**Background**

Packing plants still stack cartons by hand at the end of their lines. They want a palletizing robot cell: a jointed arm with a carton gripper, served by roller conveyors. The plants run it for two shifts a day with their own fitters, and pay for repairs and lost hours themselves. The arm should also carry heavier grippers bought later. We expect to sell 400 cells a year.

**Goals**

- Carry 140 kg at the tool face, gripper included, 2,850 mm from the swivel axis.
- Work all the way round its footing.
- Move 500 cartons an hour from two lanes to one pallet, repeating each position within ±1 mm.
- Build stacks up to 1,500 mm high, pallet included.
- Keep the tool level at every height, and tilt it 8° either way on demand.
- Hold arm and carton when power or air fails.
- Catch a full-speed overrun within the machine; repairs afterwards are accepted.
- Let two fitters change any motor in two hours. The lines that flex most must be replaceable without disturbing the rest.

**Constraints**

- Cartons: 390 to 470 long, 265 wide, up to 220 high, 12 kg. Pallet: 1,100 × 1,200 × 165. Rollers: 555 above the floor.
- Tool face to ISO 9409-1-125-6-M10.
- The arm's footing fits a 1,000 mm square. The site lifts 1,500 kg at once.
- Dry hall with carton dust, 5 to 40 °C; 400 V, 24 V and 6 bar. Control cabinet and fence are supplied separately.
- Works cost without conveyors: €45,000.
- The maker has machining centres with 1,300 × 700 mm travel, lathes, sheet-metal, welding and paint shops. It buys from foundries, forges, moulders, gear makers, heat treaters and drive suppliers.

## Design

**Reaching over a full pallet**

1. **Working heights.** A carton's underside hangs 809 mm below the wrist pivot: 604 for the gripper and 205 to the tool face. Six 220 mm layers on the pallet make 1,485 mm. The wrist therefore works from 1,364 mm above the floor, at the rollers, to 2,629 mm at the sixth layer.

2. **A riser.** With the base on the floor, the shoulder is only 700 mm up. At the stack's inner places, 1,310 mm from the swivel axis, the forearm would then have to point 26° upward, and its linkage stops at 10°. An 1,800 mm riser lifts the shoulder to 2,500 mm.

3. **Link lengths.** The shoulder is 240 mm out and the lower arm 1,130 mm long. The forearm is 1,590 mm along and 160 mm across. The linkage limits the angle between arm and crank to 143°, which leaves a stretch of 2,630 mm and a reach of 2,870 mm.

**Keeping weight off the elbow**

4. **Forearm drive.** A motor and reducer at the elbow would add 78 kg there, or 78 × 9.81 × 1.13 = 865 N m at J2. Instead J3 turns a 380 mm crank on the shoulder line, and one rear link pulls the forearm's tail.

5. **Driven pitch.** Levelling rods would hold the tool plumb but couldn't tilt it on demand. J4 is driven and gives ±10°.

6. **Wrist motors behind the elbow.** At the wrist their 20 kg would ask 310 N m of J3. The price is two concentric shafts, six mitre gears and careful shimming. Centre and steady bearings should keep whirling above 5,000 rpm, against 3,600 in use; that is an estimate.

**Five axes, two motor sizes**

7. J1 to J3 share a 5.5 kW motor, J4 and J5 one of 1.6 kW. Plants stock two spares, and the larger orders serve the cost aim. The reducers are bought cycloidal units.

| Axis | Asked, N m | Rated / peak, N m | Tilting moment / bearing, kN m |
|---|---|---|---|
| J1 | 3,970 peak, load alone | 3,100 / 7,800 | 8 / 20 |
| J2 | 4,400 weight | 6,000 / 17,000 | 14.4 / 15 |
| J3 | 2,600 weight | 3,700 / 9,300 | 3.9 / 7 |
| J4 | 1,450 peak | 600 / 1,500 | 1.07 / 2 |
| J5 | 550 peak | 300 / 750 | 1.0 / 1.1 |

   - J1: 140 × 2.85² = 1,137 kg m², brought to 140°/s in 0.7 s. The arm's own inertia must still be added.
   - J2: 35 N m × 203 × 0.85 = 6,040 N m, with a fan on the motor.
   - J3: the link pulls at most 9,300 / (0.38 × sin 34°) = 44 kN, 89 mm from the bearing. The same pull acts 305 mm from J2's bearing, which makes 13.4 kN m; the arm's weight adds about 1.
   - J5: 140 kg at a 0.4 m radius of gyration, brought to 420°/s in 0.3 s.
   - The weight torques, J4's figures and the other tilting moments are estimates.

8. **J1 gearing.** A 24:96 spur pair precedes the 36:1 reducer. Its 0.3 mm of play gives 0.3/144/36 × 2,850 = 0.16 mm at full reach.

**Iron where it is stiff, aluminium where it swings**

9. Base, turret, lower arm, crank, link and elbow housing are sand-cast ductile iron. At 400 a year, patterns cost less than welding and straightening such hollow shapes. The turret's near cheek alone carries the lower arm, so ribs brace it.

10. The forearm, wrist and tilt housings are A356-T6. A plain tube of the forearm's section weighs 12 kg in aluminium and 31 kg in iron. At J3's peak the load pushes with 9,300/1.59 = 5.85 kN, and the tube's weakest section sees 72 MPa. The casting is 1,270 mm long, to suit the mill's travel, and a 30 mm sleeve flange makes up the length.

11. **Riser.** It is welded from sawn 180 × 8 tube. The weldment is too tall for our mill, and hiring a larger one works against the cost aim. So the top is a loose plate, milled on both sides and bedded in 3 mm of resin. An overrun brings an estimated 60 kN m at the floor: 87 kN in a post that the arm points over, or 16 MPa. The posts' bending when J1's stop twists them has yet to be worked out.

**Stopping what the controller doesn't**

12. J1 must make a whole turn, so a fixed stop won't do. A dog pushes a lever aside until it folds a steel tube: 175 kN × 38 mm = 6.6 kJ, against an estimated 6.1 kJ. The tube is then renewed. Its 8% margin must be proved by crushing one, and the wall changed if need be.

13. Six polyurethane buffers stop J2, the forearm's upward swing and the angle between arm and crank.

**Lines through turning joints**

14. The trunk rises through J1's 78 mm tube. Its 1,330 mm between clips share the half turn, 135° a metre. The arm's branch crosses the elbow close to its axis.

15. The tool's air and signals part at a bracket on the forearm, so the wrist's loop is changed without touching the arm's lines. A pipe takes them dry through the wrist's gears.

**Holding a carton**

16. Suction fades on dusty board when air fails. A side clamp with seven fingers under the carton doesn't depend on it. Two 40 mm cylinders pull with 2 × π/4 × (40² − 16²) × 0.5 = 1,056 N. The valve clamps without current, and a check valve traps the air. A 115 mm stroke leaves 31 mm on each side.

17. The conveyors are bought modules with their own drives. The lanes' rollers leave gaps for the fingers.

**Making it**

- Castings: milled. The arm's ears and the elbow hub are honed in line, and the link's bearing seats ground.
- Plates and brackets: laser-cut, then drilled, milled or folded.
- Pins, sleeves, adapters and flange: turned; bearing journals ground.
- Spur gears: hobbed, case-hardened, flanks honed by a gear maker.
- Bought: motors, reducers, mitre gears, bearings, seals, buffers, cylinders and connectors.

**Putting it together**

1. Weld, tap, paint and anchor the riser. Bed its top, and screw it down when the resin is hard.
2. Join J1's reducer, turret and base; set them on the riser's dowels.
3. Fit the J1 stop, motor and buffers. The pinion's end screw gets only 16 N m, since its washer bridges the bore.
4. Hang arm and crank between the cheeks; push the reducers in from outside, then add the motors.
5. Fit forearm, elbow shaft and rear link.
6. Fit drive shafts, wrist motors and wrist, shimming each mitre gear.
7. Add gripper and harness, close the covers, grease, and zero the axes.

For service, every motor leaves with its gear. The base has M20 threads for hoist rings.

**Check against the brief**

- 140 kg at 2,850 mm: reach met, 2,870 mm, and the weight is within rated torque. In full swing it isn't shown: J4 has only 3% in hand at its peak, J2's bearing 4% and J5's 10%, on estimates. Work these out from the final masses, and cap speed and torque if they fall short. Beside a 12 kg carton, 128 kg are left for heavier grippers.
- Full circle: met, ±180°.
- 500 cartons an hour: to be tested; the planned cycle is 6 s of 7.2. The remaining 9.6 s a layer must cover the pallet's 900 mm moves and the change to an empty pallet, so the line's speed has to be set for that.
- ±1 mm: to be tested.
- 1,500 mm stack: met, and seven layers (1,705 mm) are in reach. However, the places next to the riser need the pallet moved 900 mm further along its line.
- Level tool, 8° tilt: met, 10°.
- Power or air failure: to be tested. All five motors have spring brakes.
- Overrun: missed in part. With the arm forward, no buffer stops J3 past 102° down, and J4 has none. J3 must get one between crank and turret, and J4 a stop at each end of its travel. A buffer's 155 kN at 0.27 m can put 42 kN m into the forearm, past its yield. That is 72 × 42/9.3 = 325 MPa, enough to break the casting and drop the load. The forearm's buffers therefore need a longer stroke and less force, to be worked out from the overrun's energy; they will take more room in arm and turret. J4's stops must be sized, and J2's buffers checked, the same way. After an overrun with full load, inspect forearm, turret, links and reducers.
- Motor change in two hours: to be tested. The arm must be slung from a hoist first, since the brakes are in the motors and a dead one leaves it at any angle. So that it can't fall on the fitters, lower arm and forearm each have a thread for a swivel hoist ring: M16, 1,000 mm from J2's axis, and M12, 950 mm from the elbow's. The rings carry 4,400/1.0 = 4.4 kN and 2,600/0.95 = 2.7 kN, so each must be rated for 500 kg at any angle.
- Separate flexing lines: missed in part. The wrist's loop leaves the arm's lines alone, but it ends in the gripper's adapter, so the gripper must come off. An air coupling and a plug at the mouth of the wrist's pipe must end the loop there; their bracket, and the bends from it into the pipe, have still to be laid out. The trunk that J1 twists also runs unbroken to the motors, and needs plugs and an air coupling at the turret.
- Cartons, pallet and rollers: met in size. The fixed jaw and its ribs need a 27 mm gap between neighbouring cartons, and the moving jaw needs 140 mm free on the other side to open, which sets the order of placing. The cartons on the pallet therefore stand 32 mm apart, and a layer of eight measures 470 + 2 × 265 + 2 × 32 = 1,064 mm each way; how such a stack holds is to be tested.
- Tool face: met, six M10 on a 125 mm circle and an 80 mm recess.
- Footing: met, 840 of 1,000 mm.
- Lift: met, about 1,200 of 1,500 kg for the arm without riser.
- Dust and 5 to 40 °C: to be tested. Seals close the gear chambers. A wave washer takes up the growth of forearm and sleeve over the steel shafts: 1.44 m × 11 × 10⁻⁶ × 20 K = 0.32 mm.
- Two shifts a day: not shown. Cast A356-T6 endures about 60 to 90 MPa, against 72 in the forearm at J3's peak. The lives of forearm, reducers and bearings must be calculated from the cycle, and the forearm's wall thickened if it needs it.
- 400 V, 24 V and 6 bar: met; motors take 400 V, brakes and valve 24 V, the cylinders 5 to 6 bar.
- €45,000: not costed, which must be done before release. Shared motors, sand castings and the loose riser top serve it.

**An arm that can still come down**

The model that follows doesn't yet have the changes named under overrun and flexing lines. Both hold up its release, as does the costing.

design.py (build123d, millimetres) builds the pieces and their assembly, and ends with product, the parts list, where each made piece names the folder of its shop programs. Part 1 of 5:

FILE: design.py
"""Five-axis palletizing robot, 140 kg at 2850 mm, on a riser, with its carton gripper and conveyors."""
import math
from bisect import bisect
from collections import defaultdict
from contextlib import contextmanager
from itertools import accumulate
from typing import NamedTuple

from build123d import *


X, Y, Z = Vector(1, 0, 0), Vector(0, 1, 0), Vector(0, 0, 1)
UP = (Align.CENTER, Align.CENTER, Align.MIN)
PITCH = {3: 0.5, 4: 0.7, 5: 0.8, 6: 1, 8: 1.25, 10: 1.5, 12: 1.75, 16: 2, 20: 2.5}
CLEARANCE = {3: 3.4, 4: 4.5, 5: 5.5, 6: 6.6, 8: 9, 10: 11, 12: 13.5, 16: 17.5, 20: 22}
HEAD = {3: 5.5, 4: 7, 5: 8.5, 6: 10, 8: 13, 10: 16, 12: 18, 16: 24, 20: 30}  # ISO 4762
SOCKET = {3: 2.5, 4: 3, 5: 4, 6: 5, 8: 6, 10: 8, 12: 10, 16: 14, 20: 17}
KEY = {15: (5, 5, 3), 24: (8, 7, 4), 35: (10, 8, 5)}  # DIN 6885, by shaft: width, height, depth in the shaft
EDGE, LEAD_IN = 0.5, 1  # chamfers of turned edges and of bored seats
WIDE_SHOULDER = 6  # a hole in a floor wider than this is only drilled
TIGHT, SNUG, SLIP, EASY = 0.04, 0.02, 0.05, 0.18  # interference of a heavy and a light press fit, play of a turned and a milled pilot
JOURNAL, FLOATING, BONDED = 0.01, 0.01, 0.1  # what a ground shaft has over its nominal size (m5); play of a floating bearing, and of a seat for retaining compound
SLIDE, DRAW = 0.01, 0.2  # play of a ground slide fit; what a shaft ends short of the parts that its screws clamp
EYEBOLT, EYEBOLT_DEPTH, EYEBOLT_SEAT = 12, 21, 32  # the castings are hoisted by eyebolts DIN 580 M12, for 340 kg each, which come out again


class Holes(NamedTuple):
    """Like holes. Each place is a mouth, with z out of the metal."""
    places: list
    d: float
    depth: float
    kind: str = "drill"  # drill, tap or ream
    blind: bool = False
    sink: tuple = ()  # counterbore: diameter, depth


class Seat(NamedTuple):
    """A stepped bore: (diameter, depth from the mouth), widest first."""
    place: Location
    steps: tuple


class Round(NamedTuple):
    """A turned piece along z from start: (diameter, z at which it ends), outside and inside."""
    outside: tuple
    inside: tuple = ()
    start: float = 0


class Gear(NamedTuple):
    """A spur gear: teeth from z = 0 to width, then a hub to length. inside: the steps of a bore that isn't plain."""
    module: float
    teeth: int
    width: float
    bore: float
    hub: float
    length: float
    inside: tuple = ()


class Mitre(NamedTuple):
    """A Zerol mitre gear, measured from its apex to the back of its shim. recess: the steps ahead of the bore that centres it; hand: 1 right, -1 left."""
    teeth: int
    face: float
    bore: float
    hub: float
    back: float
    recess: tuple
    hand: int = 1


class Port(NamedTuple):
    """A bulkhead connector: its place on the plate, and the sizes of its cut-out, screw pattern and flange."""
    spot: tuple
    cutout: tuple
    screws: tuple
    flange: tuple


class Motor(NamedTuple):
    """A servo motor: mounting face at z = 0, shaft toward -z, sockets on +x."""
    square: float
    pilot: float
    circle: float
    screw: int
    flange: float
    shaft: float
    shaft_length: float
    stator_end: float
    brake_end: float
    length: float
    cap: float
    socket_turns: tuple = (0, 0)


class Reducer(NamedTuple):
    """Diameters and bolt rings (circle, count, thread) of a cycloidal reducer."""
    output: float
    body: float
    flange: float
    pilot: float
    length: float
    case_bolts: tuple
    output_bolts: tuple


def at(point, z=Z, x=None):
    return Location(Plane(point, x_dir=x or (Y if abs(z.X) > 0.5 else X), z_dir=z))


def ring(place, circle, count, start=0):
    return [place * Rot(0, 0, start + 360 * k / count) * Pos(circle / 2, 0, 0) for k in range(count)]


def bolt_ring(place, bolts):
    return ring(place, bolts[0], bolts[1], 180 / bolts[1])


def spots(place, *points):
    return [place * Pos(*p) for p in points]


def corners(place, dx, dy):
    return spots(place, *[(i * dx / 2, j * dy / 2) for i in (-1, 1) for j in (-1, 1)])


def tapped(places, m, depth, blind=True):
    return Holes(places, m, depth, "tap", blind)


def cleared(places, m, depth, sink=0):
    return Holes(places, CLEARANCE[m], depth, sink=(HEAD[m] + 2, sink) if sink else ())


def reamed(places, d, depth, blind=True):
    return Holes(places, d, depth, "ream", blind)


def cross_holes(d, *along):
    """For a gear's spring pin, through a shaft or hub of this diameter."""
    return Holes([at((0, d / 2, z), Y) for z in along], GEAR_PIN[0], d)


def hub_threads(z=0):
    """In the end face of a hollow shaft, for its bolted gear."""
    return tapped(bolt_ring(Pos(0, 0, z) * FLIP, HUB_BOLTS), HUB_BOLTS[2], 11)


def hub_holes(front, back):
    """In a bolted gear, from the floor of its recess to its back."""
    depth = back - HUB_PILOT - front
    return Holes(hub_threads(front).places, CLEARANCE[HUB_BOLTS[2]], depth, sink=(8, depth - HUB_WEB))


def on_draft(place, along):
    """A place so far down a cast wall that looks toward -y and has 2 degrees of draft."""
    return place * Rot(92, 0, 0) * Pos(0, -along)


def o_ring_step(motor):
    return motor.pilot + O_RING_GROOVE[0], O_RING_GROOVE[1]


def motor_bore(face):
    """The inside of a plate that carries a main motor on this face."""
    return (MAIN_MOTOR.pilot, face - O_RING_GROOVE[1]), (o_ring_step(MAIN_MOTOR)[0], face)


FLIP = Rot(180, 0, 0)

# Axes. In the arm's pieces x runs along the link and z along the joints, toward the J2 motor.
RISER_HEIGHT = 1800
SHOULDER_OUT, SHOULDER_UP = 240, 700
ARM_LENGTH, CRANK_LENGTH = 1130, 380
FOREARM_LENGTH, FOREARM_RISE = 1590, 160
FLANGE_DROP = 205
LINK_PLANE = -90
ARM_ANGLE, DIP = 78.5, 20
ARM_TRAVEL, DIP_TRAVEL, TILT_TRAVEL = (35, 190), (-10, 102), 10
SHOULDER_AXIS = Pos(-SHOULDER_OUT, 0, SHOULDER_UP) * Rot(90, 0, 0)

# Motors and reducers
MAIN_MOTOR = Motor(174, 114.3, 200, 12, 18, 35, 70, 135, 178, 265, 164)
WRIST_MOTOR = Motor(130, 110, 145, 8, 12, 24, 58, 105, 138, 180, 104, (225, 180))
MOTOR_PILOT, MOTOR_COLLAR, SOCKET_RISE, SOCKET_NECK = 6, 7, 22, 30
J1_REDUCER = Reducer(300, 370, 440, 110, 140, (410, 16, 12), (240, 12, 16))
J2_REDUCER = Reducer(270, 324, 390, 316, 150, (360, 14, 12), (210, 12, 16))
J3_REDUCER = Reducer(210, 250, 310, 230, 150, (282, 12, 12), (160, 10, 16))
J4_REDUCER = Reducer(130, 148, 184, 92, 52, (166, 12, 8), (104, 8, 10))
J5_REDUCER = Reducer(120, 144, 184, 120, 39, (164, 12, 8), (100, 12, 8))
CASE_FLANGE, CASE_START, CARRIER_LENGTH, CARRIER_SINK, CASE_MOUTH = 30, 26, 112, 20, 20
WRIST_CASE_FLANGE, WRIST_PILOT, OUTPUT_SPIGOT = 14, 5, (44, 3)
WRIST_CASE_WALL, ECCENTRIC, INPUT_LENGTH = 12, (54, 20), 130
RUN = 0.05  # gap between the fixed and the turning part of a bought unit
J1_FLANGE, CENTRE_GEAR_BOLTS, J2_ADAPTER_BOLTS = 40, (136, 6, 8), (294, 6, 8)
FAN, FAN_SCREWS = (144, 72), 116
FAN_THREADS = tapped(ring(Pos(0, 0, MAIN_MOTOR.length), FAN_SCREWS, 4, 45), 5, 13)
MOTOR_END_THREAD = tapped([FLIP * Pos(0, 0, MAIN_MOTOR.shaft_length)], 10, 22)
WRIST_END_THREAD = tapped([FLIP * Pos(0, 0, WRIST_MOTOR.shaft_length)], 8, 19)
J1_CARRIER_THREADS = tapped(bolt_ring(FLIP, J1_REDUCER.output_bolts), 16, 32)
J2_CASE_THREADS = tapped(bolt_ring(Pos(0, 0, J2_REDUCER.length - CASE_MOUTH), J2_ADAPTER_BOLTS), 8, 17)

# Bearings and seals (bore, outside, width)
ELBOW_BEARING, LINK_BEARING = (60, 110, 23.75, 22, 19), (40, 68, 19, 19, 14.5)  # ISO 355, 30212 and 32008 X, with the widths of cone and cup
TUBE_BEARING, INNER_BEARING, WRIST_BEARING = (40, 62, 12), (15, 42, 13), (15, 32, 9)
CENTRE_BEARING, CENTRE_CUSHION, STEADY_BEARING, STEADY_CUSHION = (50, 72, 12), 85, (15, 21, 4), 25.6
WAVE_WASHER, ELBOW_SHIM = (56, 61.4, 2), (98, 109.8, 1)
CIRCLIP, CIRCLIP_GROOVE, CIRCLIP_DEPTH = (1.2, 3.2, 5.4, 6.6, 2.5), (33.7, 1.3), 4  # DIN 472, 32: thickness, width, lugs, gap, holes
SWIVEL_SEAL, ELBOW_SEAL, LINK_SEAL, TUBE_SEAL, PIPE_SEAL = (90, 110, 12), (70, ELBOW_BEARING[1], 12), (50, 72, 8), (45, 58, 7), (20, 30, 7)
O_RING, O_RING_GROOVE = 3, (7.6, 2.4)  # cord; what the groove adds to the pilot, and its depth
PIPE_BUSH, WASHER = (20.1, 22, 4), (10.5, 20, 2)

# Gears. Those on hollow shafts are piloted and bolted to the shaft's end face; the others are cross-pinned, or keyed and held by an end screw.
SPINDLE, QUILL, QUILL_BORE = WRIST_BEARING[0], TUBE_BEARING[0], 25  # the wrist's solid and hollow shafts
HUB_BOLTS, HUB_PILOT, HUB_WEB = (32.5, 6, 4), 3, 6.5
STUB = HUB_PILOT - DRAW
SWIVEL_PINION = Gear(3, 24, 28, 35, 56, 72)
CENTRE_GEAR = Gear(3, 96, 26, J1_REDUCER.pilot, 0, 26)
MOTOR_PINION = Gear(2, 35, 14, WRIST_MOTOR.shaft, 44, 40)
OUTER_GEAR = Gear(2, 35, 18, QUILL, 46, 28, ((INNER_BEARING[1] + FLOATING, INNER_BEARING[2] + 1), (22, 28 - HUB_PILOT), (QUILL + SNUG, 28)))
INNER_GEAR = Gear(2, 35, 14, SPINDLE, 23, 26)
WRIST_GEAR = Gear(2, 29, 14, SPINDLE, 0, 14)
IDLER_GEAR = WRIST_GEAR._replace(bore=WRIST_BEARING[1], inside=((WRIST_BEARING[1] - SNUG, (WRIST_GEAR.width + WRIST_BEARING[2]) / 2), (27, WRIST_GEAR.width)))
BACKLASH = 0.05  # what a spur gear's teeth are thinned, in modules: a mesh has 0.3 of play at J1 and 0.2 in the arm. Their flanks are honed after hardening
MITRE_MODULE, MITRE_BACKLASH, MITRE_ARC, MITRE_SHIM = 2, 0.14, 25, 0.3  # the teeth curve along an arc of this radius; a shim sets each gear's distance from the apex
QUILL_SHIM, SPINDLE_SHIM = (QUILL + 0.1, 46, MITRE_SHIM), (SPINDLE + 0.1, 20, MITRE_SHIM)
LARGE_MITRE = Mitre(36, 10, QUILL, 50, 61, ((INNER_BEARING[1] + 0.03, 47), (QUILL_BORE, 61 - HUB_PILOT)))
RING_MITRE = Mitre(30, 10, QUILL, 50, 38, ((QUILL_BORE, 38 - HUB_PILOT),), -1)
LAY_MITRE, SMALL_MITRE = Mitre(30, 10, SPINDLE, 27, 44, ((20, 28),)), Mitre(20, 8, SPINDLE, 24, 34, ((20, 20),))
J4_MITRE, CROSS_MITRE = LARGE_MITRE._replace(hand=-1), SMALL_MITRE._replace(hand=-1, back=SMALL_MITRE.back + MITRE_SHIM)  # the cross mitre's shim lies at its shaft's shoulder
CENTRE_GEAR_HOLES = cleared(bolt_ring(Pos(0, 0, CENTRE_GEAR.width), CENTRE_GEAR_BOLTS), 8, CENTRE_GEAR.width, 9)
OUTER_GEAR_HOLES = hub_holes(OUTER_GEAR.inside[0][1], OUTER_GEAR.length)
KEYED_GEARS = SWIVEL_PINION, MOTOR_PINION, WRIST_GEAR, LAY_MITRE
GEAR_PIN, MITRE_PIN_AT, GEAR_PIN_AT = (5, 22), 28.5, 20
INNER_GEAR_HOLE = cross_holes(INNER_GEAR.hub, GEAR_PIN_AT)
SMALL_KEY, KEY_FROM_END, SHAFT_SHOULDER, GEAR_GAP, PINION_GAP = 12, 7.5, 19, 5, 15
END_WASHER = Round(((46, 5),), ((11, 5),))
PINION_WASHER = Round(((34, 4),), ((9, 4),))
SHAFT_WASHER = Round(((SHAFT_SHOULDER, 3),), ((5.5, 3),))
GEAR_SPACER = Round(((20, GEAR_GAP),), ((SPINDLE + SLIP, GEAR_GAP),))
PINION_SPACER = Round(((38, PINION_GAP),), ((WRIST_MOTOR.shaft + SLIP, PINION_GAP),))

# Riser
POST, POST_WALL, POST_CORNER, POST_SPACING, TIE_HEIGHT = 180, 8, 16, 490, 1150
RISER_PLATE, RISER_TOP, RISER_OPENING = 25, 690, 260
RISER_FOOT, ANCHOR_SPACING, ANCHOR_HOLE = 840, 750, 24
# The top is milled on both sides as a loose plate and is never welded. It is bedded in resin on the posts' caps, which takes up the warp of a weldment too tall for the mill
RISER_FACE, RISER_BED, POST_CAP, CAP_SCREW = 22, 3, 170, 190
POST_LENGTH, TIE_LENGTH = RISER_HEIGHT - 2 * RISER_PLATE - RISER_BED - RISER_FACE, POST_SPACING - POST
POST_PLACES = [Rot(0, 0, 90 * k) * Pos(POST_SPACING / 2, POST_SPACING / 2) for k in range(4)]
FOOT_BOLTS = [(i * a, j * b) for a, b in ((274, 224), (224, 274)) for i in (-1, 1) for j in (-1, 1)]
FOOT_DOWELS = [(-274, 274), (274, -274)]
ANCHOR_HOLES = Holes(corners(Pos(0, 0, RISER_PLATE), ANCHOR_SPACING, ANCHOR_SPACING) + ring(Pos(0, 0, RISER_PLATE), ANCHOR_SPACING, 4), ANCHOR_HOLE, RISER_PLATE)
RISER_TOP_HOLES = dict(
    feet=cleared(spots(Pos(0, 0, RISER_FACE), *FOOT_BOLTS), 20, RISER_FACE),
    dowels=reamed(spots(Pos(0, 0, RISER_FACE), *FOOT_DOWELS), 16, RISER_FACE, False),
    caps=cleared(corners(Pos(0, 0, RISER_FACE), 2 * CAP_SCREW, 2 * CAP_SCREW), 12, RISER_FACE, 13))
CAP_TOP = POST_PLACES[0].inverse() * Pos(0, 0, RISER_PLATE)
POST_CAP_HOLES = dict(
    feet=tapped(spots(CAP_TOP, *(spot for spot in FOOT_BOLTS if min(spot) > 0)), 20, RISER_PLATE, False),
    top=tapped(spots(CAP_TOP, (CAP_SCREW, CAP_SCREW)), 12, RISER_PLATE, False))
TIE_VENT = Holes([at((0, -POST / 2, TIE_LENGTH / 2), -Y)], 8, POST_WALL)

# Cable clips: bundle diameters
CLIP_WALL, CLIP_WIDTH, CLIP_TAB = 2.8, 15, 2
TRUNK_CLIP, ARM_CLIP, BRANCH_CLIP, TOOL_CLIP = 34, 20, 18, 13

# Overtravel stops, each 1 to 2 degrees past the controller's limit
# J1: a dog under the turret's front pushes a lever aside, so that the turret makes a whole turn. The lever then folds a steel tube against a lug of the base.
# At full speed and reach, arm, load and motor bring 6.1 kJ; the tube takes 175 kN over 38, or 6.6 kJ, and is then renewed.
STOP_PIVOT, STOP_PAD, STOP_PAD_SIZE, STOP_SWING = 430, 203, (140, 66), 16
LEVER_THICKNESS, LEVER_HUB, LEVER_TIP, LEVER_LENGTH, LEVER_PLAY = 25, 38, 14, 192, 0.6
LEVER_TAPER, LEVER_SEAT = math.asin((LEVER_HUB - LEVER_TIP) / LEVER_LENGTH), Pos(STOP_PIVOT, 0, STOP_PAD)
STOP_PAD_MIDDLE = LEVER_SEAT * Pos((STOP_PAD_SIZE[1] - STOP_PAD_SIZE[0]) / 2, 0)
PIN_SHANK, PIN_JOURNAL, PIN_SUNK, DOG, DOG_RADIUS, DOG_SUNK, DOG_BOSS = 32, 38, 36, 50, 250, 70, 90
LEVER_END_PLAY = 1.4  # under the pin's head: the lever's plate may be rolled 1.3 over size
STOP_PIN = Round(((PIN_SHANK + TIGHT, 0), (PIN_JOURNAL, LEVER_THICKNESS + LEVER_END_PLAY), (48, 32)), (), -PIN_SUNK)
CRUSH, CRUSH_WALL, CRUSH_LENGTH, CRUSH_END, CRUSH_ARM = 42, 3.5, 70, 10, 135
CRUSH_TUBE = Round(((CRUSH, CRUSH_LENGTH),), ((CRUSH - 2 * CRUSH_WALL, CRUSH_LENGTH - CRUSH_END),))
CRUSH_THREAD = tapped([Pos(0, 0, CRUSH_LENGTH - CRUSH_END) * FLIP], 8, CRUSH_END, False)  # its screw slides out through the lug as the tube folds
LEVER_FLANK = (LEVER_HUB - (CRUSH_ARM - CRUSH / 2 + EDGE) * math.sin(LEVER_TAPER)) / math.cos(LEVER_TAPER)
STOP_LUG, STOP_LUG_TOP, STOP_LUG_FACE = (90, 52), 240, 23  # width and thickness; its faces are milled to so far under the tube's axis
STOP_LUGS = [LEVER_SEAT * Rot(0, 0, -side * STOP_SWING) * at((-CRUSH_ARM, side * (LEVER_FLANK + CRUSH_LENGTH), LEVER_THICKNESS / 2), Y * -side, X * side) for side in (-1, 1)]
# J2, J3 and the angle between arm and crank: polyurethane buffers (diameter, height, stud)
BUFFER, TAIL_BUFFER, BUFFER_STUD = (90, 60, 16), (100, 80, 16), 14  # two small ones share the arm's front; the forearm's tail, the arm's heel and both sides of the crank each meet a large one
POST_SHANK, POST_HEIGHT, POST_HEAD, POST_STUD = 76, 95, 16, 18  # its head backs the whole buffer; its stud goes in so far at each end
STOP_POST = Round(((POST_SHANK, POST_HEIGHT - POST_HEAD), (TAIL_BUFFER[0], POST_HEIGHT)))
STOP_POST_HOLES = dict(
    studs=tapped([FLIP, Pos(0, 0, POST_HEIGHT)], BUFFER[2], POST_STUD + 2),
    tommy_bar=Holes([at((0, POST_SHANK / 2, POST_HEIGHT / 2), Y)], 16, POST_SHANK))

# Base
BASE_FOOT, FOOT_HEIGHT = 610, 32
BASE_HALF, BASE_SIDE, BASE_SHOULDER, BASE_TOP, BASE_CROWN = 300, 148, 160, 200, 282
BASE_WALL, DECK_UNDER, DECK_TOP, WELL, CROWN_GROOVE = 28, 114, 156, 392, 166
BOX_END, BOX_WIDTH, BOX_HEIGHT, BOX_WALL = 470, 340, 188, 22
ROOF_BEAM = [(200, 146), (375, 146), (405, 170), (200, 170)]  # the box's roof is this much thicker under the stop's lugs
J1_FACE, DECK_BOSS, EARTH_BOSS = 150, 108, (-134, 0, -30)
CLIP_LUG, CLIP_LUG_SIZE = at((156, 110, 76), X), (36, 24)  # it hangs from the deck, and its screw faces the connector plate's opening
HOIST_FACE, HOIST_FOOT, HOIST_HEIGHT, HOIST_SPACING = 292, 100, 126, 200  # a flat with two M20 in each side takes swivel hoist rings or a fork bracket, for the whole robot
PANEL = at((BOX_END, 0, BOX_HEIGHT / 2), X)
PANEL_SIZE, PANEL_THICKNESS = (326, 180), 4
PANEL_SCREWS = [(x, y) for x in (-130, 0, 130) for y in (-82, 82)]
BASE_SEAT = Seat(Pos(0, 0, DECK_TOP), ((J1_REDUCER.output, DECK_TOP - J1_FACE), (SWIVEL_SEAL[0] + SLIP, DECK_TOP - DECK_BOSS)))
STOP_SEAT = Seat(LEVER_SEAT, ((PIN_SHANK, STOP_PAD - BOX_HEIGHT + BOX_WALL + 1),))
BASE_HOLES = dict(
    feet=Holes(spots(Pos(0, 0, FOOT_HEIGHT), *FOOT_BOLTS), CLEARANCE[20], FOOT_HEIGHT, sink=(42, 2)),
    dowels=reamed(spots(Pos(0, 0, FOOT_HEIGHT), *FOOT_DOWELS), 16, FOOT_HEIGHT, False),
    carrier=cleared(bolt_ring(Pos(0, 0, DECK_BOSS) * FLIP, J1_REDUCER.output_bolts), 16, J1_FACE - DECK_BOSS),
    tube=tapped(ring(Pos(0, 0, DECK_BOSS) * FLIP, 108, 4, 45), 6, 14),
    clip=tapped([CLIP_LUG], 6, 14),
    earth=tapped([PANEL * Pos(*EARTH_BOSS)], 6, 14),
    stop=cleared([lug * Pos(0, 0, -STOP_LUG[1]) * FLIP for lug in STOP_LUGS], 8, STOP_LUG[1]),
    hoist=tapped([at((i * HOIST_SPACING / 2, j * HOIST_FACE, HOIST_HEIGHT), Y * j) for i in (-1, 1) for j in (-1, 1)], 20, 30),
    panel=tapped(spots(PANEL, *PANEL_SCREWS), 6, 14))
CABLE_TUBE = Round(((124, 8), (SWIVEL_SEAL[0], 292)), ((78, 292),))
CABLE_TUBE_HOLES = cleared(ring(FLIP, 108, 4, 45), 6, 8)
THROAT = (8, 4, 30)  # of the liner in each mouth of the tube: radius of its lip, wall, length
GLIDE_RING = (220, 530, 3)  # the trunk's spiral slides on it, clear of the riser top's edge; the base's walls keep it in place

# Connector plate, with the junction board behind it
POWER_PORT = Port((-60, 38), (108, 35), (130, 32), (140, 43))  # for a size 24 B housing
SIGNAL_PORT = Port((-80, -34), (60, 35), (83, 32), (93, 43))  # for a size 10 B housing
AIR_PORT, BATTERY_PORT, PLATE_EARTH = (-10, -45), (75, 0), (-5, 0)
AIR_THREAD, AIR_SHANK, UNION_TOP, BATTERY_BOX, BATTERY_SCREWS, BATTERY_LEAD = 16, 18, 20, (80, 140, 38), (94, 110), (0, 55)
LOCK_WASHER, EARTH_COLLAR = 0.7, 4
BOARD, BOARD_SCREWS, BOARD_STANDOFF = (110, 80, 1.6), (100, 70), 10

# Turret. Rows: height, from and to in x, from and to in y, fullness.
TURRET_FACE, TURRET_RIM, RIM_HEIGHT = 260, 490, 20
TURRET_ROWS = [(266, -228, 228, -228, 228, 2), (305, -268, 230, -242, 236, 2.3), (355, -318, 224, -266, 246, 2.8), (415, -358, 196, -284, 253, 3.6),
               (485, -384, 108, -291, 256, 5), (560, -394, 28, -292, 256, 6), (630, -392, -48, -292, 256, 6), (700, -385, -100, -292, 256, 6)]
TURRET_WALL, TUB_FLOOR, TUB_RIM = 28, 376, 470
NEAR_RING, NEAR_CHEEK = 424, (215, 299.5)
FAR_RING, FAR_CHEEK = 334, (174, 263.5)
# The near cheek alone carries the lower arm, and is braced inside the tub. Each rib: x, thickness, free edge in y and z
CHEEK_RIBS = [(-328, 56, [(-130, 452), (-182, 486), (-204, 520), (-221, 566)]),  # a gusset on the buffers' shelf
              (-220, 24, [(-56, 300), (-185, 480), (-221, 543)]), (-124, 38, [(-56, 296), (-201, 528), (-221, 592)]),
              (-80, 76, [(-275, 440), (-217, 510), (-217, 596)])]  # a haunch under the ring's rear
RIB_ROUND = 5
J2_FACE, J3_FACE = 150, -114
SWIVEL_MOTOR_ANGLE, SWIVEL_MOTOR_FACE, MOTOR_PAD = -36, 400, 186
SWIVEL_MOTOR_SEAT = Rot(0, 0, SWIVEL_MOTOR_ANGLE) * Pos(CENTRE_GEAR.module * (CENTRE_GEAR.teeth + SWIVEL_PINION.teeth) / 2, 0, SWIVEL_MOTOR_FACE)
GEAR_ROOM, GEAR_ROOM_TOP, CENTRE_GEAR_FACE, PINION_ROOM, PINION_FLOOR, MOTOR_DECK = 306, 353, 322, 90, 301, 36
J1_INPUT_THREADS = tapped(bolt_ring(Pos(0, 0, CENTRE_GEAR_FACE - J1_FACE), CENTRE_GEAR_BOLTS), 8, 16)
BUFFER_SHELF, SHELF_UNDER, SHELF_TOP, BUFFER_SEAT, BUFFERS = -298, 438, 457, 102, [(-342, -100), (-342, 12)]  # for the arm's front; each seat leaves its buffer room to bulge
POST_BOSS, POSTS = 86, [(-50, -142), (-42, 90)]  # under the arm's heel and under the crank
STOP_DOG = Round(((DOG + TIGHT, TURRET_FACE - STOP_PAD - 1),), (), -DOG_SUNK)
TUB_PAD, TUBE_BOSS, BRACKET_PAD = 385, 144, (-105, 56)
J1_GREASE = spots(Pos(0, 0, TUB_PAD), (45, 45), (0, -64))
LUG, LUG_PLANES, LUG_THICKNESS, LUG_CLIP = [(-40, 380), (150, 380), (68, 585)], (-240, 178), 24, (66, -282, 470)
LUG_FOOT, LUG_TIP = (Vector(x, LUG_PLANES[1] + LUG_THICKNESS / 2, z) for x, z in LUG[1:])
LEDGE, LEDGE_UNDER, LEDGE_HEIGHT = [(-198, -195), (-194, -232), (-138, -264), (-132, -225)], 325, 45
GREASE_OUTLET = tapped([at((160, -222, 351), -Y)], 12, 20, False)  # of the pinion's chamber; a seal bolt closes it
J2_MOUTH, J3_MOUTH = SHOULDER_AXIS * Pos(0, 0, NEAR_CHEEK[1]), SHOULDER_AXIS * FLIP * Pos(0, 0, FAR_CHEEK[1])
FLANGE_DEPTH = CASE_FLANGE - 0.5
TURRET_SEATS = dict(
    j1=Seat(Pos(0, 0, TURRET_FACE) * FLIP, ((J1_REDUCER.body, 32),)),
    j2=Seat(J2_MOUTH, ((J2_REDUCER.flange + 2, FLANGE_DEPTH), (J2_REDUCER.body, 55))),
    j3=Seat(J3_MOUTH, ((J3_REDUCER.flange + 2, FLANGE_DEPTH), (J3_REDUCER.body, 55))),
    motor=Seat(SWIVEL_MOTOR_SEAT, (o_ring_step(MAIN_MOTOR), (MAIN_MOTOR.pilot, MOTOR_PILOT + 1))),
    dog=Seat(Pos(-DOG_RADIUS, 0, TURRET_FACE) * FLIP, ((DOG, DOG_SUNK),)),
    seal=Seat(Pos(0, 0, TUB_PAD), ((SWIVEL_SEAL[1], SWIVEL_SEAL[2]),)))
TURRET_HOLES = dict(
    j1=tapped(bolt_ring(Pos(0, 0, TURRET_FACE) * FLIP, J1_REDUCER.case_bolts), 12, 24),
    j2=tapped(bolt_ring(J2_MOUTH * Pos(0, 0, -FLANGE_DEPTH), J2_REDUCER.case_bolts), 12, 26),
    j3=tapped(bolt_ring(J3_MOUTH * Pos(0, 0, -FLANGE_DEPTH), J3_REDUCER.case_bolts), 12, 26),
    motor=tapped(ring(SWIVEL_MOTOR_SEAT, MAIN_MOTOR.circle, 4, 45), 12, 22),
    bracket=tapped(spots(Pos(*BRACKET_PAD, TUB_PAD), (-13, 0), (13, 0)), 8, 16),
    buffers=tapped(spots(Pos(0, 0, SHELF_TOP), *BUFFERS), BUFFER[2], BUFFER_STUD + 2),
    posts=tapped(spots(Pos(0, 0, TUB_PAD), *POSTS), BUFFER[2], POST_STUD),
    grease=tapped(J1_GREASE, 6, 8),
    grease_way=Holes(J1_GREASE, 5, TUB_PAD - GEAR_ROOM_TOP),
    dog=Holes([TURRET_SEATS["dog"].place], 12, DOG_SUNK + 20),  # it lets the air out, and a drift in
    near_clip=tapped([at(LUG_CLIP, -Y)], 6, 14),
    far_clip=tapped([at(LUG_FOOT + (LUG_TIP - LUG_FOOT) * 0.62, Y.cross(LUG_TIP - LUG_FOOT).normalized())], 6, 14))
TURRET_EYES = [tapped([SHOULDER_AXIS * at(spot, Y)], EYEBOLT, EYEBOLT_DEPTH) for spot in ((40, 204, 243), (0, 165, -204))]  # in the rings' tops; a third eyebolt goes into the motor's pad
BRACKET_SHEET, BRACKET_WIDTH, BRACKET_HEIGHT, BRACKET_ARM = 4, 56, 100, 36
ZERO_PLATE, ZERO_PLATE_ANGLE = (45, 16, 0.8), -87

# Plates on the shoulder reducers
SHOULDER_RING_BORE, SHOULDER_RING_THICKNESS = 244, 25
SHOULDER_RING_HOLES = cleared(bolt_ring(Pos(0, 0, SHOULDER_RING_THICKNESS), J2_REDUCER.case_bolts), 12, SHOULDER_RING_THICKNESS, 12)
JACKING_THREADS = tapped(ring(Pos(0, 0, SHOULDER_RING_THICKNESS), J2_REDUCER.case_bolts[0], 2), 10, SHOULDER_RING_THICKNESS, False)
J2_ADAPTER = Round(((J2_REDUCER.pilot - SLIP, CASE_MOUTH),), motor_bore(CASE_MOUTH))
J2_ADAPTER_HOLES = dict(
    case=cleared(bolt_ring(Pos(0, 0, CASE_MOUTH), J2_ADAPTER_BOLTS), 8, CASE_MOUTH, 9),
    motor=tapped(ring(Pos(0, 0, CASE_MOUTH), MAIN_MOTOR.circle, 4, 45), 12, CASE_MOUTH, False),
    grease=tapped(ring(Pos(0, 0, CASE_MOUTH), 212, 2, 90), 6, CASE_MOUTH, False))
J3_PLATE = 20
J3_ADAPTER = Round(((J3_REDUCER.pilot - SLIP, 0), (FAR_RING - 4, J3_PLATE)), motor_bore(J3_PLATE), -4)
J3_ADAPTER_HOLES = dict(
    case=cleared(bolt_ring(Pos(0, 0, J3_PLATE), J3_REDUCER.case_bolts), 12, J3_PLATE),
    motor=tapped(ring(Pos(0, 0, J3_PLATE), MAIN_MOTOR.circle, 4, 45), 12, J3_PLATE + 4, False),
    grease=tapped(ring(Pos(0, 0, J3_PLATE), 208, 2, -90), 6, J3_PLATE + 4, False))

# Lower arm. Rows: along, rear, front, far side, near side, fullness.
ARM_HUB, EAR = 160, 88
ARM_ROWS = [(-ARM_HUB, -160, 160, -168, 170, 8), (100, -148, 156, -168, 170, 8), (210, -116, 152, -168, 170, 8), (320, -62, 156, -166, 167, 8), (420, -30, 163, -160, 160, 8),
            (530, -14, 168, -153, 153, 8), (700, -6, 164, -152, 152, 8), (820, -30, 149, -162, 162, 8), (930, -52, 132, -173, 173, 8), (1050, -74, 108, -176, 176, 8),
            (ARM_LENGTH + EAR, -88, 88, -176, 176, 8)]
ARM_WALL, HUB_PLATES, HUB_FAR, CRANK_RELIEF, CRANK_SWEEP = 13, (-36, 118), -58, 172, -68
HUB_MOUTH = [(0, 0), (-155, 257), (-320, 0), (-100, -300), (172, -246)]
FORK_ROOT, FORK_GAP, BULKHEAD, EAR_FACE = 955, 240, 22, 178
CABLE_WINDOW, HAND_WINDOW, WINDOW_FACE, WINDOW_COVER, TIE_BAR = (690, 62), (420, 66), -170, 130, (250, 20, 20)
ARM_CLIP_BOSS, WINDOW_SCREWS = (890, 30, -204), 110
HEEL, HEEL_WIDTH = [(-20, -153.5), (117, -242.5), (200, -110), (200, -80), (0, -100)], 48  # it lies level on its buffer at the arm's rear end
STOP_BAY = Vector(270, -44, -30)  # the crank's buffer stands on the wall of a bay, in the crank's plane: along, the wall's face, the bay's floor
BAY_SIZE, BAY_CORNER, BAY_WALL = (240, 200, 180), 16, 20
CRANK_STOP = on_draft(Pos(STOP_BAY), STOP_BAY.Z - LINK_PLANE)
TAIL_STOP = Pos(880, -22, -66) * Rot(0, 0, 30) * Rot(90, 0, 0)  # its buffer meets the forearm's tail at 145 degrees between arm and crank
TAIL_POCKET, TAIL_POCKET_FLOOR, POCKET_MIDDLE = (132, 140, 40), 26, TAIL_STOP * Pos(0, 4)  # it leaves the buffer room to bulge and the tail room to follow; its floor joins the bulkhead
BULKHEAD_MIDDLE, BULKHEAD_HOLE = at((FORK_ROOT, 56, 0), X), 70
CONE_BACK, ELBOW_SEAL_BACK = 145, 124
ELBOW_CAP_BOLTS = (132, 6, 8)
EARS = [Pos(ARM_LENGTH, 0, 0) * side * Pos(0, 0, EAR_FACE) for side in (Pos(), FLIP)]
EAR_HOLE, EAR_BORE = 100, (ELBOW_BEARING[1] - SNUG, EAR_FACE - FORK_GAP / 2 + 1)  # as cast, and as honed straight through both ears
ARM_SEATS = dict(
    hub=Seat(Pos(0, 0, 172), ((J2_REDUCER.output, 172 - J2_FACE),)),
    near=Seat(EARS[0], (EAR_BORE,)),
    far=Seat(EARS[1], (EAR_BORE,)))
ARM_HOLES = dict(
    hub=tapped(bolt_ring(Pos(0, 0, J2_FACE), J2_REDUCER.output_bolts), 16, J2_FACE - HUB_PLATES[1], False),
    near=tapped(bolt_ring(EARS[0], ELBOW_CAP_BOLTS), 8, 18),
    far=tapped(bolt_ring(EARS[1], ELBOW_CAP_BOLTS), 8, 18),
    cover=tapped(ring(Pos(*HAND_WINDOW, WINDOW_FACE) * FLIP, WINDOW_SCREWS, 4, 45), 5, 10),
    crank_stop=tapped([CRANK_STOP], TAIL_BUFFER[2], BAY_WALL + 2, False),
    tail_stop=tapped([TAIL_STOP], TAIL_BUFFER[2], TAIL_POCKET_FLOOR, False),
    eyes=tapped(ring(BULKHEAD_MIDDLE, 120, 2, 90), EYEBOLT, BULKHEAD, False),
    clip=tapped([Pos(*ARM_CLIP_BOSS) * FLIP], 6, 14),
    hoist=tapped([Pos(1000, 0, 182)], 16, 27))  # in the near ear: a swivel hoist ring holds the arm while J2's motor is out

# Elbow pivot
ELBOW_HUB, ELBOW_HUB_HALF = 140, 115
CUP_BACK = CONE_BACK + ELBOW_BEARING[2]
CONE_FRONT, RETAINER_BOLTS, RETAINER_THICKNESS = CONE_BACK + ELBOW_BEARING[3], (36, 4, 8), 6  # the retainers clamp cones, spacers and hub
ELBOW_DRAW = 1  # what the shaft is shorter than that stack, which may come out 0.5 under size
ELBOW_SHAFT = Round(((ELBOW_BEARING[0] - SLIDE, CONE_FRONT),), (), ELBOW_DRAW - CONE_FRONT)
ELBOW_SHAFT_HOLES = [tapped(bolt_ring(place, RETAINER_BOLTS), 8, 17) for place in (Pos(0, 0, CONE_FRONT), Pos(0, 0, ELBOW_SHAFT.start) * FLIP)]
ELBOW_RETAINER = Round(((70, RETAINER_THICKNESS),))
RETAINER_HOLES = cleared(bolt_ring(Pos(0, 0, RETAINER_THICKNESS), RETAINER_BOLTS), 8, RETAINER_THICKNESS)
ELBOW_SPACER = Round(((ELBOW_SEAL[0], CONE_BACK),), ((ELBOW_BEARING[0] + 0.1, CONE_BACK),), ELBOW_HUB_HALF)
CAP_THICKNESS = 14
ELBOW_CAP = Round(((ELBOW_BEARING[1] - EASY, 0), (154, CAP_THICKNESS)), ((98, 6),), CUP_BACK + ELBOW_SHIM[2] - EAR_FACE)
ELBOW_CAP_HOLES = cleared(bolt_ring(Pos(0, 0, CAP_THICKNESS), ELBOW_CAP_BOLTS), 8, CAP_THICKNESS, 8)

# Crank and rear link
CRANK_HUB, CRANK_BOSS, CRANK_OPENING, EYE, EYE_HALF = 140, 29, 104, 52, 35
CLEVIS_GAP, CLEVIS_ROOT, TAIL_ROOT, CLEVIS_HALF, CLEVIS_BOSS = 78, 292, 280, 62, 76
CRANK_ROWS = [(-CRANK_HUB, -140, 140, -27, 27, 8), (70, -136, 118, -27, 27, 8), (175, -108, 18, -27, 27, 6), (232, -86, 16, -28, 28, 6), (272, -72, 27, -45, 45, 6), (312, -61, 40, -59, 59, 7),
              (CRANK_LENGTH + EYE, -52, 52, -59, 59, 8)]
CRANK_WINDOW = (48, 242, -35)  # diameter and place; the hoist's sling goes through it
CRANK_SEATS = dict(hub=Seat(Pos(0, 0, -CRANK_BOSS) * FLIP, ((J3_REDUCER.output, CRANK_BOSS + J3_FACE - LINK_PLANE),)), pin=Seat(Pos(CRANK_LENGTH, 0, -CLEVIS_HALF) * FLIP, ((LINK_SEAL[0], 2 * CLEVIS_HALF),)))
CRANK_HOLES = tapped(bolt_ring(Pos(0, 0, J3_FACE - LINK_PLANE) * FLIP, J3_REDUCER.output_bolts), 16, 32)
LINK_ROWS = [(10, -38, 30, -27, 27, 4), (85, -88, -4, -28, 28, 4), (175, -127, -46, -28, 28, 4), (300, -137, -59, -28, 28, 4), (600, -135, -57, -28, 28, 4),
             (890, -122, -42, -28, 28, 4), (1010, -86, -2, -28, 28, 4), (ARM_LENGTH - 10, -38, 30, -27, 27, 4)]
LINK_SHOULDER = 4
LINK_SEATS = [[Seat(Pos(x, 0, 0) * side * Pos(0, 0, EYE_HALF), ((LINK_SEAL[1], 9), (LINK_BEARING[1] - TIGHT, EYE_HALF - LINK_SHOULDER))) for x in (0, ARM_LENGTH)] for side in (Pos(), FLIP)]
LINK_HOLE = 60
LINK_VENT = 45  # from the link's line: each eye's vent lies far from its inlet, where the ring bends least
LINK_GREASE = [tapped([Pos(x, 0, 0) * Rot(0, 0, angle) * at((EYE, 0, 0), X) for angle in angles], 6, 8) for x, angles in ((0, (180, LINK_VENT)), (ARM_LENGTH, (0, 180 - LINK_VENT)))]
LINK_HOLES = [*LINK_GREASE, *(Holes(eye.places, 5, EYE - LINK_HOLE / 2 + 1) for eye in LINK_GREASE)]
PIN_HALF = 51
# The spacer is ground to the width that preloads its pair of bearings; a rib between their cages keeps it in line for the pin
SPACER_HALF = LINK_SHOULDER + LINK_BEARING[2] - LINK_BEARING[3]
LINK_SPACER = Round(((46, -1), (LINK_HOLE - 1, 1), (46, SPACER_HALF)), ((LINK_BEARING[0] + 0.2, SPACER_HALF),), -SPACER_HALF)
LINK_PIN = Round(((LINK_BEARING[0] + JOURNAL, PIN_HALF),), (), 2 * DRAW - PIN_HALF)
LINK_PIN_HOLES = tapped([Pos(0, 0, PIN_HALF), Pos(0, 0, LINK_PIN.start) * FLIP], 10, 22)
SLEEVE_GAP, SLEEVE_END = 0.5, CLEVIS_HALF + 6  # the screws draw the sleeves in to clamp cones and spacer, and their flanges stay clear of the clevis
LINK_SLEEVE = Round(((LINK_SEAL[0] + SNUG, CLEVIS_HALF + SLEEVE_GAP), (62, SLEEVE_END)), ((LINK_BEARING[0] + SLIP, PIN_HALF), (11, SLEEVE_END - 10), (18, SLEEVE_END)), LINK_SHOULDER + LINK_BEARING[2])

# Elbow housing: x runs back along the forearm from the elbow axis
ROOT_FACE, GEAR_FLOOR, GEAR_FACE, MOTOR_PLATE, ROOT_FLANGE = -80, 74, 130, 20, 240
GEARBOX_ROWS = [(ROOT_FACE - 6, 40, 280, -120, 120, 2), (-45, 41, 279, -120, 120, 2), (10, 56, 266, -122, 122, 2.3), (70, 78, 246, -136, 136, 3.2), (GEAR_FACE + 6, 88, 234, -146, 146, 4.5)]
TAIL_ROWS = [(10, -56, 100, -100, 70, 4, -15), (120, -46, 76, -108, 30, 4, -39), (200, -42, 56, -113, -6, 5, -60), (295, -48, 52, -148, -30, 7, -89), (CRANK_LENGTH + EYE, -52, 52, -149, -31, 8, -90)]
ROOT_BOLTS = (210, 16, 10)
WRIST_MOTOR_OFFSET = MOTOR_PINION.module * MOTOR_PINION.teeth
GEAR_POCKET, SHAFT_WAY, SEAL_DEPTH = (226, 86), 50, 24
ELBOW_WALL, ROOT_OPENING, GEAR_WALL_ROW = 22, 160, (GEAR_FLOOR - 28, 69, 254, -130, 130, 2.8)
SEAL_BOLTS, SEAL_BOLT_FACE = [(15, 171, 120), (98, 138, 137)], 22  # they close the shafts' way and the gear case's grease outlet
TAIL_HOLLOW = [(56, -32, 68, -84, 32, 4, -26), (120, -27, 56, -88, 9, 4, -39), (200, -23, 37, -94, -27, 4, -60), (CLEVIS_ROOT + 8, -26, 30, -112, -66, 4, -89)]
ROOT, GEARBOX = at((ROOT_FACE, FOREARM_RISE, 0), -X), at((GEAR_FACE, FOREARM_RISE, 0), X, Z)
MOTOR_PLATE_SIZE, MOTOR_PLATE_OPENING = (284, 138, 22), 80
MOTOR_PLATE_SCREWS, MOTOR_PLATE_DOWELS = [(-131, 33), (-131, -33), (0, 52), (0, -52), (131, 33), (131, -33)], [(-134, 19), (134, -19)]
ELBOW_SEATS = dict(
    near=Seat(Pos(0, 0, ELBOW_HUB_HALF), ((ELBOW_BEARING[0], 60),)),
    far=Seat(FLIP * Pos(0, 0, ELBOW_HUB_HALF), ((ELBOW_BEARING[0], 60),)),
    pin=Seat(Pos(CRANK_LENGTH, 0, LINK_PLANE - CLEVIS_HALF) * FLIP, ((LINK_SEAL[0], 2 * CLEVIS_HALF),)),
    tube=Seat(at((GEAR_FLOOR, FOREARM_RISE, 0), X), ((TUBE_BEARING[1] + FLOATING, TUBE_BEARING[2] + WAVE_WASHER[2]), (TUBE_SEAL[1], SEAL_DEPTH))))
ELBOW_HOLES = dict(
    root=tapped(bolt_ring(ROOT, ROOT_BOLTS), 10, 22),
    dowels=reamed(ring(ROOT, ROOT_BOLTS[0], 2, 90), 8, 11),
    plate=tapped(spots(GEARBOX, *MOTOR_PLATE_SCREWS), 6, 16),
    plate_dowels=reamed(spots(GEARBOX, *MOTOR_PLATE_DOWELS), 8, 11),
    eye=tapped([at((-58, 283, 0), Y)], EYEBOLT, EYEBOLT_DEPTH),
    clip=tapped([Pos(18, 200, -204) * FLIP], 6, 14))
SEAL_BOLT_HOLES = [tapped([Pos(*spot)], 12, depth, False) for spot, depth in zip(SEAL_BOLTS, (24, 36))]
WRIST_MOTOR_SEATS = spots(Pos(0, 0, MOTOR_PLATE), (-WRIST_MOTOR_OFFSET, 0), (WRIST_MOTOR_OFFSET, 0))
MOTOR_PLATE_SEATS = [Seat(p, (o_ring_step(WRIST_MOTOR), (WRIST_MOTOR.pilot, MOTOR_PILOT + 1))) for p in WRIST_MOTOR_SEATS]
MOTOR_PLATE_HOLES = dict(
    housing=cleared(spots(Pos(0, 0, MOTOR_PLATE), *MOTOR_PLATE_SCREWS), 6, MOTOR_PLATE, 7),
    dowels=reamed(spots(Pos(0, 0, MOTOR_PLATE), *MOTOR_PLATE_DOWELS), 8, MOTOR_PLATE, False),
    motors=tapped([h for p in WRIST_MOTOR_SEATS for h in ring(p, WRIST_MOTOR.circle, 4, 45)], 8, MOTOR_PLATE, False),
    grease=tapped(ring(Pos(0, 0, MOTOR_PLATE), 72, 2, -90), 6, MOTOR_PLATE, False))

# Forearm and wrist housing: x runs back from the wrist's centre. Outlines: along, radius.
NECK_END, FOREARM_TIP, FOREARM_ROOT = 210, 240, FOREARM_LENGTH + ROOT_FACE
TIP_FLANGE, TIP_BOLTS, ROOT_THICKNESS = 144, (120, 8, 8), 20
FOREARM_OUTSIDE = [(272, 72), (296, 64), (1190, 65), (1330, 72)]
ROOT_BACK, ROOT_NECK, ROOT_ROUND, ROOT_CHAMFER = FOREARM_ROOT - ROOT_THICKNESS, 89, 6, 2  # the flange's back is milled for the washers, between a round and a cast chamfer
MID_SPAN, MID_BORE = 863, 82  # the cast seat of the shafts' centre bearing
FOREARM_INSIDE = [(FOREARM_TIP - 10, 44), (276, 44), (320, 55), (MID_SPAN - 42, 55), (MID_SPAN - 18, MID_BORE / 2), (MID_SPAN + 18, MID_BORE / 2), (MID_SPAN + 42, 56),
                  (1190, 56), (1330, 63), (1470, 76), (FOREARM_ROOT + 10, 76)]
SADDLE, SADDLE_WIDTH, SADDLE_TOP = [(250, 30), (250, 98), (385, 98), (560, 56), (560, 30)], 84, 100
SADDLE_HOLLOW = [(270, 0), (270, 79), (410, 79), (520, 48), (520, 0)]
FOREARM_PADS, FOREARM_CLIPS, PAD_FACE = (1010, 1190), (560, 900, 1240), 72
SADDLE_PAD, BRACKET_SCREWS = (307, 98, 64), [(280, -18), (335, -18)]
TIP, BUTT = at((FOREARM_TIP, 0, 0), -X), at((FOREARM_ROOT, 0, 0), X)
FOREARM_HOLES = dict(
    root=cleared(bolt_ring(BUTT, ROOT_BOLTS), 10, ROOT_THICKNESS),
    root_dowels=reamed(ring(BUTT, ROOT_BOLTS[0], 2, 90), 8, 11),
    tip=tapped(bolt_ring(TIP, TIP_BOLTS), 8, 21),
    tip_dowels=reamed(ring(TIP, TIP_BOLTS[0], 2, 90), 8, 11),
    saddle=tapped([at((x, SADDLE_TOP, z), Y) for x, z in BRACKET_SCREWS], 6, 14),
    clips=tapped([Pos(x, 0, -PAD_FACE - 10) * FLIP for x in FOREARM_CLIPS], 6, 13),
    hoist=tapped([at((640, 92, 0), Y)], 12, 24))  # a swivel hoist ring holds the forearm while J3's motor is out
NOSE, NOSE_FIT = LARGE_MITRE.back, 76
NOSE_SLEEVE = Round(((72, 160), (NOSE_FIT - SLIP, NECK_END), (TIP_FLANGE, FOREARM_TIP)),
                    ((TUBE_BEARING[1] - SNUG, NOSE + TUBE_BEARING[2]), (TUBE_SEAL[1], NOSE + SEAL_DEPTH), (SHAFT_WAY, FOREARM_TIP)), NOSE)  # its flange lengthens the forearm
NOSE_HOLES = dict(bolts=cleared(bolt_ring(Pos(0, 0, FOREARM_TIP), TIP_BOLTS), 8, FOREARM_TIP - NECK_END), dowels=reamed(ring(Pos(0, 0, FOREARM_TIP), TIP_BOLTS[0], 2, 90), 8, FOREARM_TIP - NECK_END, False))

WRIST_HUB, WRIST_NEAR, WRIST_FAR, NECK, NECK_COLLAR, NECK_FLANGE = 104, 52, -62, 96, 102, 12
WRIST_ROOM, NECK_ROOM, WRIST_ROOM_END, WRIST_FLANGE = 84, 80, 37, 15
MAST_FOOT, MAST_ROD, CAP_CIRCLE = (125, 62, 0), 12, 70
WRIST_SEATS = dict(
    neck=Seat(at((NECK_END, 0, 0), X), ((NOSE_FIT, 45),)),
    cap=Seat(Pos(0, 0, WRIST_NEAR), ((48, WRIST_NEAR - WRIST_ROOM_END),)),
    reducer=Seat(Pos(0, 0, WRIST_FAR) * FLIP, ((J4_REDUCER.pilot, WRIST_PILOT + 1),)))
WRIST_HOLES = dict(
    neck=cleared(bolt_ring(at((NECK_END, 0, 0), X), TIP_BOLTS), 8, NECK_FLANGE),
    dowels=reamed(ring(at((NECK_END, 0, 0), X), TIP_BOLTS[0], 2, 90), 8, NECK_FLANGE, False),
    cap=tapped(ring(Pos(0, 0, WRIST_NEAR), CAP_CIRCLE, 4, 45), 5, WRIST_NEAR - WRIST_ROOM_END, False),
    grease_way=Holes(ring(Pos(0, 0, WRIST_NEAR), CAP_CIRCLE, 2, -90), 5, WRIST_NEAR - WRIST_ROOM_END),
    reducer=tapped(bolt_ring(Pos(0, 0, WRIST_FAR) * FLIP, J4_REDUCER.case_bolts), 8, 19),
    mast=tapped([at(MAST_FOOT, Y)], MAST_ROD, 23, False))
WRIST_CAP = Round(((48 - SLIP, WRIST_NEAR), (92, WRIST_NEAR + 8)), ((WRIST_BEARING[1] + FLOATING, SMALL_MITRE.back + WRIST_BEARING[2] + 1), (26, WRIST_NEAR + 1)), SMALL_MITRE.back)
WRIST_CAP_HOLES = dict(screws=cleared(ring(Pos(0, 0, WRIST_NEAR + 8), CAP_CIRCLE, 4, 45), 5, 8, 4), grease=tapped(ring(Pos(0, 0, WRIST_NEAR + 8), CAP_CIRCLE, 2, -90), 6, 8, False))

# Drive shafts in the forearm: they run in ball bearings at up to 3600 rpm, and with centre and steady bearings would whirl only above 5000
OUTER_STOCK, OUTER_TUBE, OUTER_END_LENGTH, TUBE_SOCKET = 30, 29.9, 62, 30
OUTER_FROM, OUTER_TO = NOSE - STUB, FOREARM_LENGTH + GEAR_FLOOR + STUB
TUBE_FLOOR = OUTER_END_LENGTH - TUBE_SOCKET
OUTER_TUBE_LENGTH = OUTER_TO - OUTER_FROM - 2 * TUBE_FLOOR
OUTER_END = Round(((QUILL + JOURNAL, STUB + TUBE_BEARING[2]), (TUBE_SEAL[0], OUTER_END_LENGTH)),
                  ((QUILL_BORE, TUBE_FLOOR), (OUTER_TUBE - TIGHT, OUTER_END_LENGTH)))  # the fit holds 170 N m, seven times the motor's peak
INNER_FROM, INNER_TO = SMALL_MITRE.recess[0][1], FOREARM_LENGTH + GEAR_FLOOR + OUTER_GEAR.length + INNER_GEAR.length
INNER_SHAFT = SPINDLE - 0.04  # e7: its bearings and gears slide on with retaining compound
INNER_PINS = cross_holes(SPINDLE, MITRE_PIN_AT, INNER_TO - GEAR_PIN_AT)
CENTRE_COLLAR = Round(((CENTRE_BEARING[0] + SNUG, CENTRE_BEARING[2]), (56, 30)), ((OUTER_TUBE + BONDED, 30),))

# Tilt housing: y up, the J5 axis below the wrist's centre
TILT_BODY, TILT_TOP, TILT_FACE = 184, -56, -150
LAY_DROP = 2 * WRIST_GEAR.module * WRIST_GEAR.teeth
CHEEK_INNER, CHEEK_FLOOR, CHEEK_OUTER, CHEEK_BOSS = WRIST_FAR - J4_REDUCER.length, -136, -160, 124
CHEEK_RADII, GEAR_BAY, NOTCH, NOTCH_FROM = (92, 54), 33.5, J4_REDUCER.flange / 2 + 3, -42
TILT_ROOM, TILT_ROOF, TILT_ROOM_SIDE, BRIDGE, BRIDGE_DROP = 108, -66, -36, (100, 74, 16), 108
COVER_SCREWS = [(side * x, y) for x, y in ((57, 57), (72, -30), (52, -100), (24, -154)) for side in (-1, 1)]
COVER_THICKNESS, COVER_CLIP, COVER_GREASE = 6, (-48, -74), [(20, -132), (18, 18)]
TILT_GREASE = [Pos(0, y, 0) * Rot(0, 150, 0) * at((TILT_BODY / 2, 0, 0), X) for y in (-120, -84)]
ACCESS = [Pos(0, -LAY_DROP, TILT_BODY / 2)]  # for the lay mitre's screw and its key
# The tool's lines pass the gear chamber dry, in a bent pipe from the housing's rear down through J5
PIPE, PIPE_BEND, PIPE_DROP, PIPE_REACH, PIPE_PORT = (PIPE_SEAL[0], 1.5), 36, 102, 86, 25
PIPE_TURN, PIPE_NOTCH, COLLAR_PLAY = 18, (5, 5), 0.3  # two notches in its end take the dogs of the rotary joint's collar, which slips on by hand
PIPE_PLACE, PIPE_LINE = Pos(0, -PIPE_DROP, 0) * Rot(0, PIPE_TURN, 0), [(PIPE_REACH, 0, 0), (0, 0, 0), (0, PIPE_DROP + 1 - FLANGE_DROP, 0)]
LINE_PORT, PIPE_MOUTH = (PIPE_PLACE * at((x, 0, 0), X) for x in (TILT_BODY / 2, PIPE_REACH))
PIPE_GROMMET, GROMMET = (PIPE[0] - 0.4, PIPE_PORT + 0.6, 24), (13, 18, 14)  # round the pipe and in its mouth, each squeezed a sixth
TILT_SEATS = dict(
    output=Seat(Pos(0, 0, CHEEK_INNER), ((OUTPUT_SPIGOT[0], OUTPUT_SPIGOT[1] + 0.5),)),
    cross=Seat(Pos(0, 0, CHEEK_FLOOR) * FLIP, ((WRIST_BEARING[1] + FLOATING, CIRCLIP_DEPTH + WRIST_BEARING[2]), (27, CHEEK_INNER - CHEEK_FLOOR))),
    lay=Seat(Pos(0, -LAY_DROP, CHEEK_FLOOR) * FLIP, ((WRIST_BEARING[1] + FLOATING, -CHEEK_FLOOR - LAY_MITRE.back), (29, TILT_ROOM_SIDE - CHEEK_FLOOR))),
    reducer=Seat(at((0, TILT_FACE, 0), -Y), ((J5_REDUCER.pilot, WRIST_PILOT + 1),)))
CHEEK_GRIP, CHEEK_BACK = 10, Pos(0, 0, CHEEK_OUTER) * FLIP
TILT_HOLES = dict(
    output=Holes(bolt_ring(CHEEK_BACK, J4_REDUCER.output_bolts), CLEARANCE[10], CHEEK_INNER - CHEEK_OUTER, sink=(WASHER[1] + 2, CHEEK_INNER - CHEEK_OUTER - CHEEK_GRIP)),
    dowels=reamed(ring(CHEEK_BACK, J4_REDUCER.output_bolts[0], 2), 10, CHEEK_INNER - CHEEK_OUTER, False),
    idler=reamed([Pos(0, -LAY_DROP / 2, CHEEK_FLOOR) * FLIP], 12, CHEEK_INNER - CHEEK_FLOOR, False),
    cover=tapped([Pos(x, y, CHEEK_OUTER) * FLIP for x, y in COVER_SCREWS], 5, 13),
    clip=Holes([Pos(*COVER_CLIP, CHEEK_OUTER) * FLIP], 8, 4, blind=True),
    reducer=tapped(bolt_ring(at((0, TILT_FACE, 0), -Y), J5_REDUCER.case_bolts), 8, 19),
    grease=tapped(TILT_GREASE, 6, 8),
    grease_way=Holes(TILT_GREASE, 5, 42),
    access=tapped(ACCESS, 12, 17),
    access_way=Holes(ACCESS, 10.3, 42),
    lines=Holes([LINE_PORT], PIPE_PORT, 42))
GEAR_BACK, BEARING_FLOOR = CHEEK_FLOOR + CIRCLIP_DEPTH - GEAR_GAP - WRIST_GEAR.length, CHEEK_FLOOR + CIRCLIP_DEPTH + WRIST_BEARING[2]
CROSS_SHAFT = Round(((SPINDLE - SLIDE, BEARING_FLOOR + MITRE_SHIM), (SHAFT_SHOULDER, INNER_FROM), (SPINDLE + JOURNAL, SMALL_MITRE.back + WRIST_BEARING[2])), (), GEAR_BACK + DRAW)
LAY_SHAFT = Round(((SPINDLE - SLIDE, BEARING_FLOOR), (SHAFT_SHOULDER, -LAY_MITRE.back - WRIST_BEARING[2]), (SPINDLE - SLIDE, -LAY_MITRE.recess[0][1] - DRAW)), (), GEAR_BACK + DRAW)
LAY_KEYS = GEAR_BACK + KEY_FROM_END, -LAY_MITRE.recess[0][1] - KEY_FROM_END
LAY_THREADS = tapped([Pos(0, 0, LAY_SHAFT.start) * FLIP, Pos(0, 0, LAY_SHAFT.outside[-1][1])], 5, 12)
CROSS_KEYS, CROSS_HOLES = LAY_KEYS[:1], [tapped(LAY_THREADS.places[:1], 5, 12), cross_holes(SPINDLE, MITRE_PIN_AT)]
IDLER_SEAT = GEAR_BACK + IDLER_GEAR.inside[0][1]
IDLER_PIN = Round(((SPINDLE - SLIDE, IDLER_SEAT), (SHAFT_SHOULDER, CHEEK_FLOOR), (TILT_HOLES["idler"].d + SNUG, CHEEK_FLOOR + 18)), (), IDLER_SEAT - WRIST_BEARING[2] + DRAW)
IDLER_THREAD = tapped([Pos(0, 0, IDLER_PIN.start) * FLIP], 5, 12)
J4_DOWELS = reamed(ring(Pos(0, 0, J4_REDUCER.length), J4_REDUCER.output_bolts[0], 2), 10, 11)
PULL_DOWEL = (J4_DOWELS.d, 50)  # ISO 8735: an M6 puller draws them out through the cheek, and the tilt housing comes off
PULL_THREAD = tapped([Pos(0, 0, PULL_DOWEL[1])], 6, 12)
J4_INPUT_FACE, J5_INPUT_FACE = LARGE_MITRE.back - STUB + WRIST_FAR, RING_MITRE.back - STUB + TILT_FACE + LAY_DROP  # from each case's face
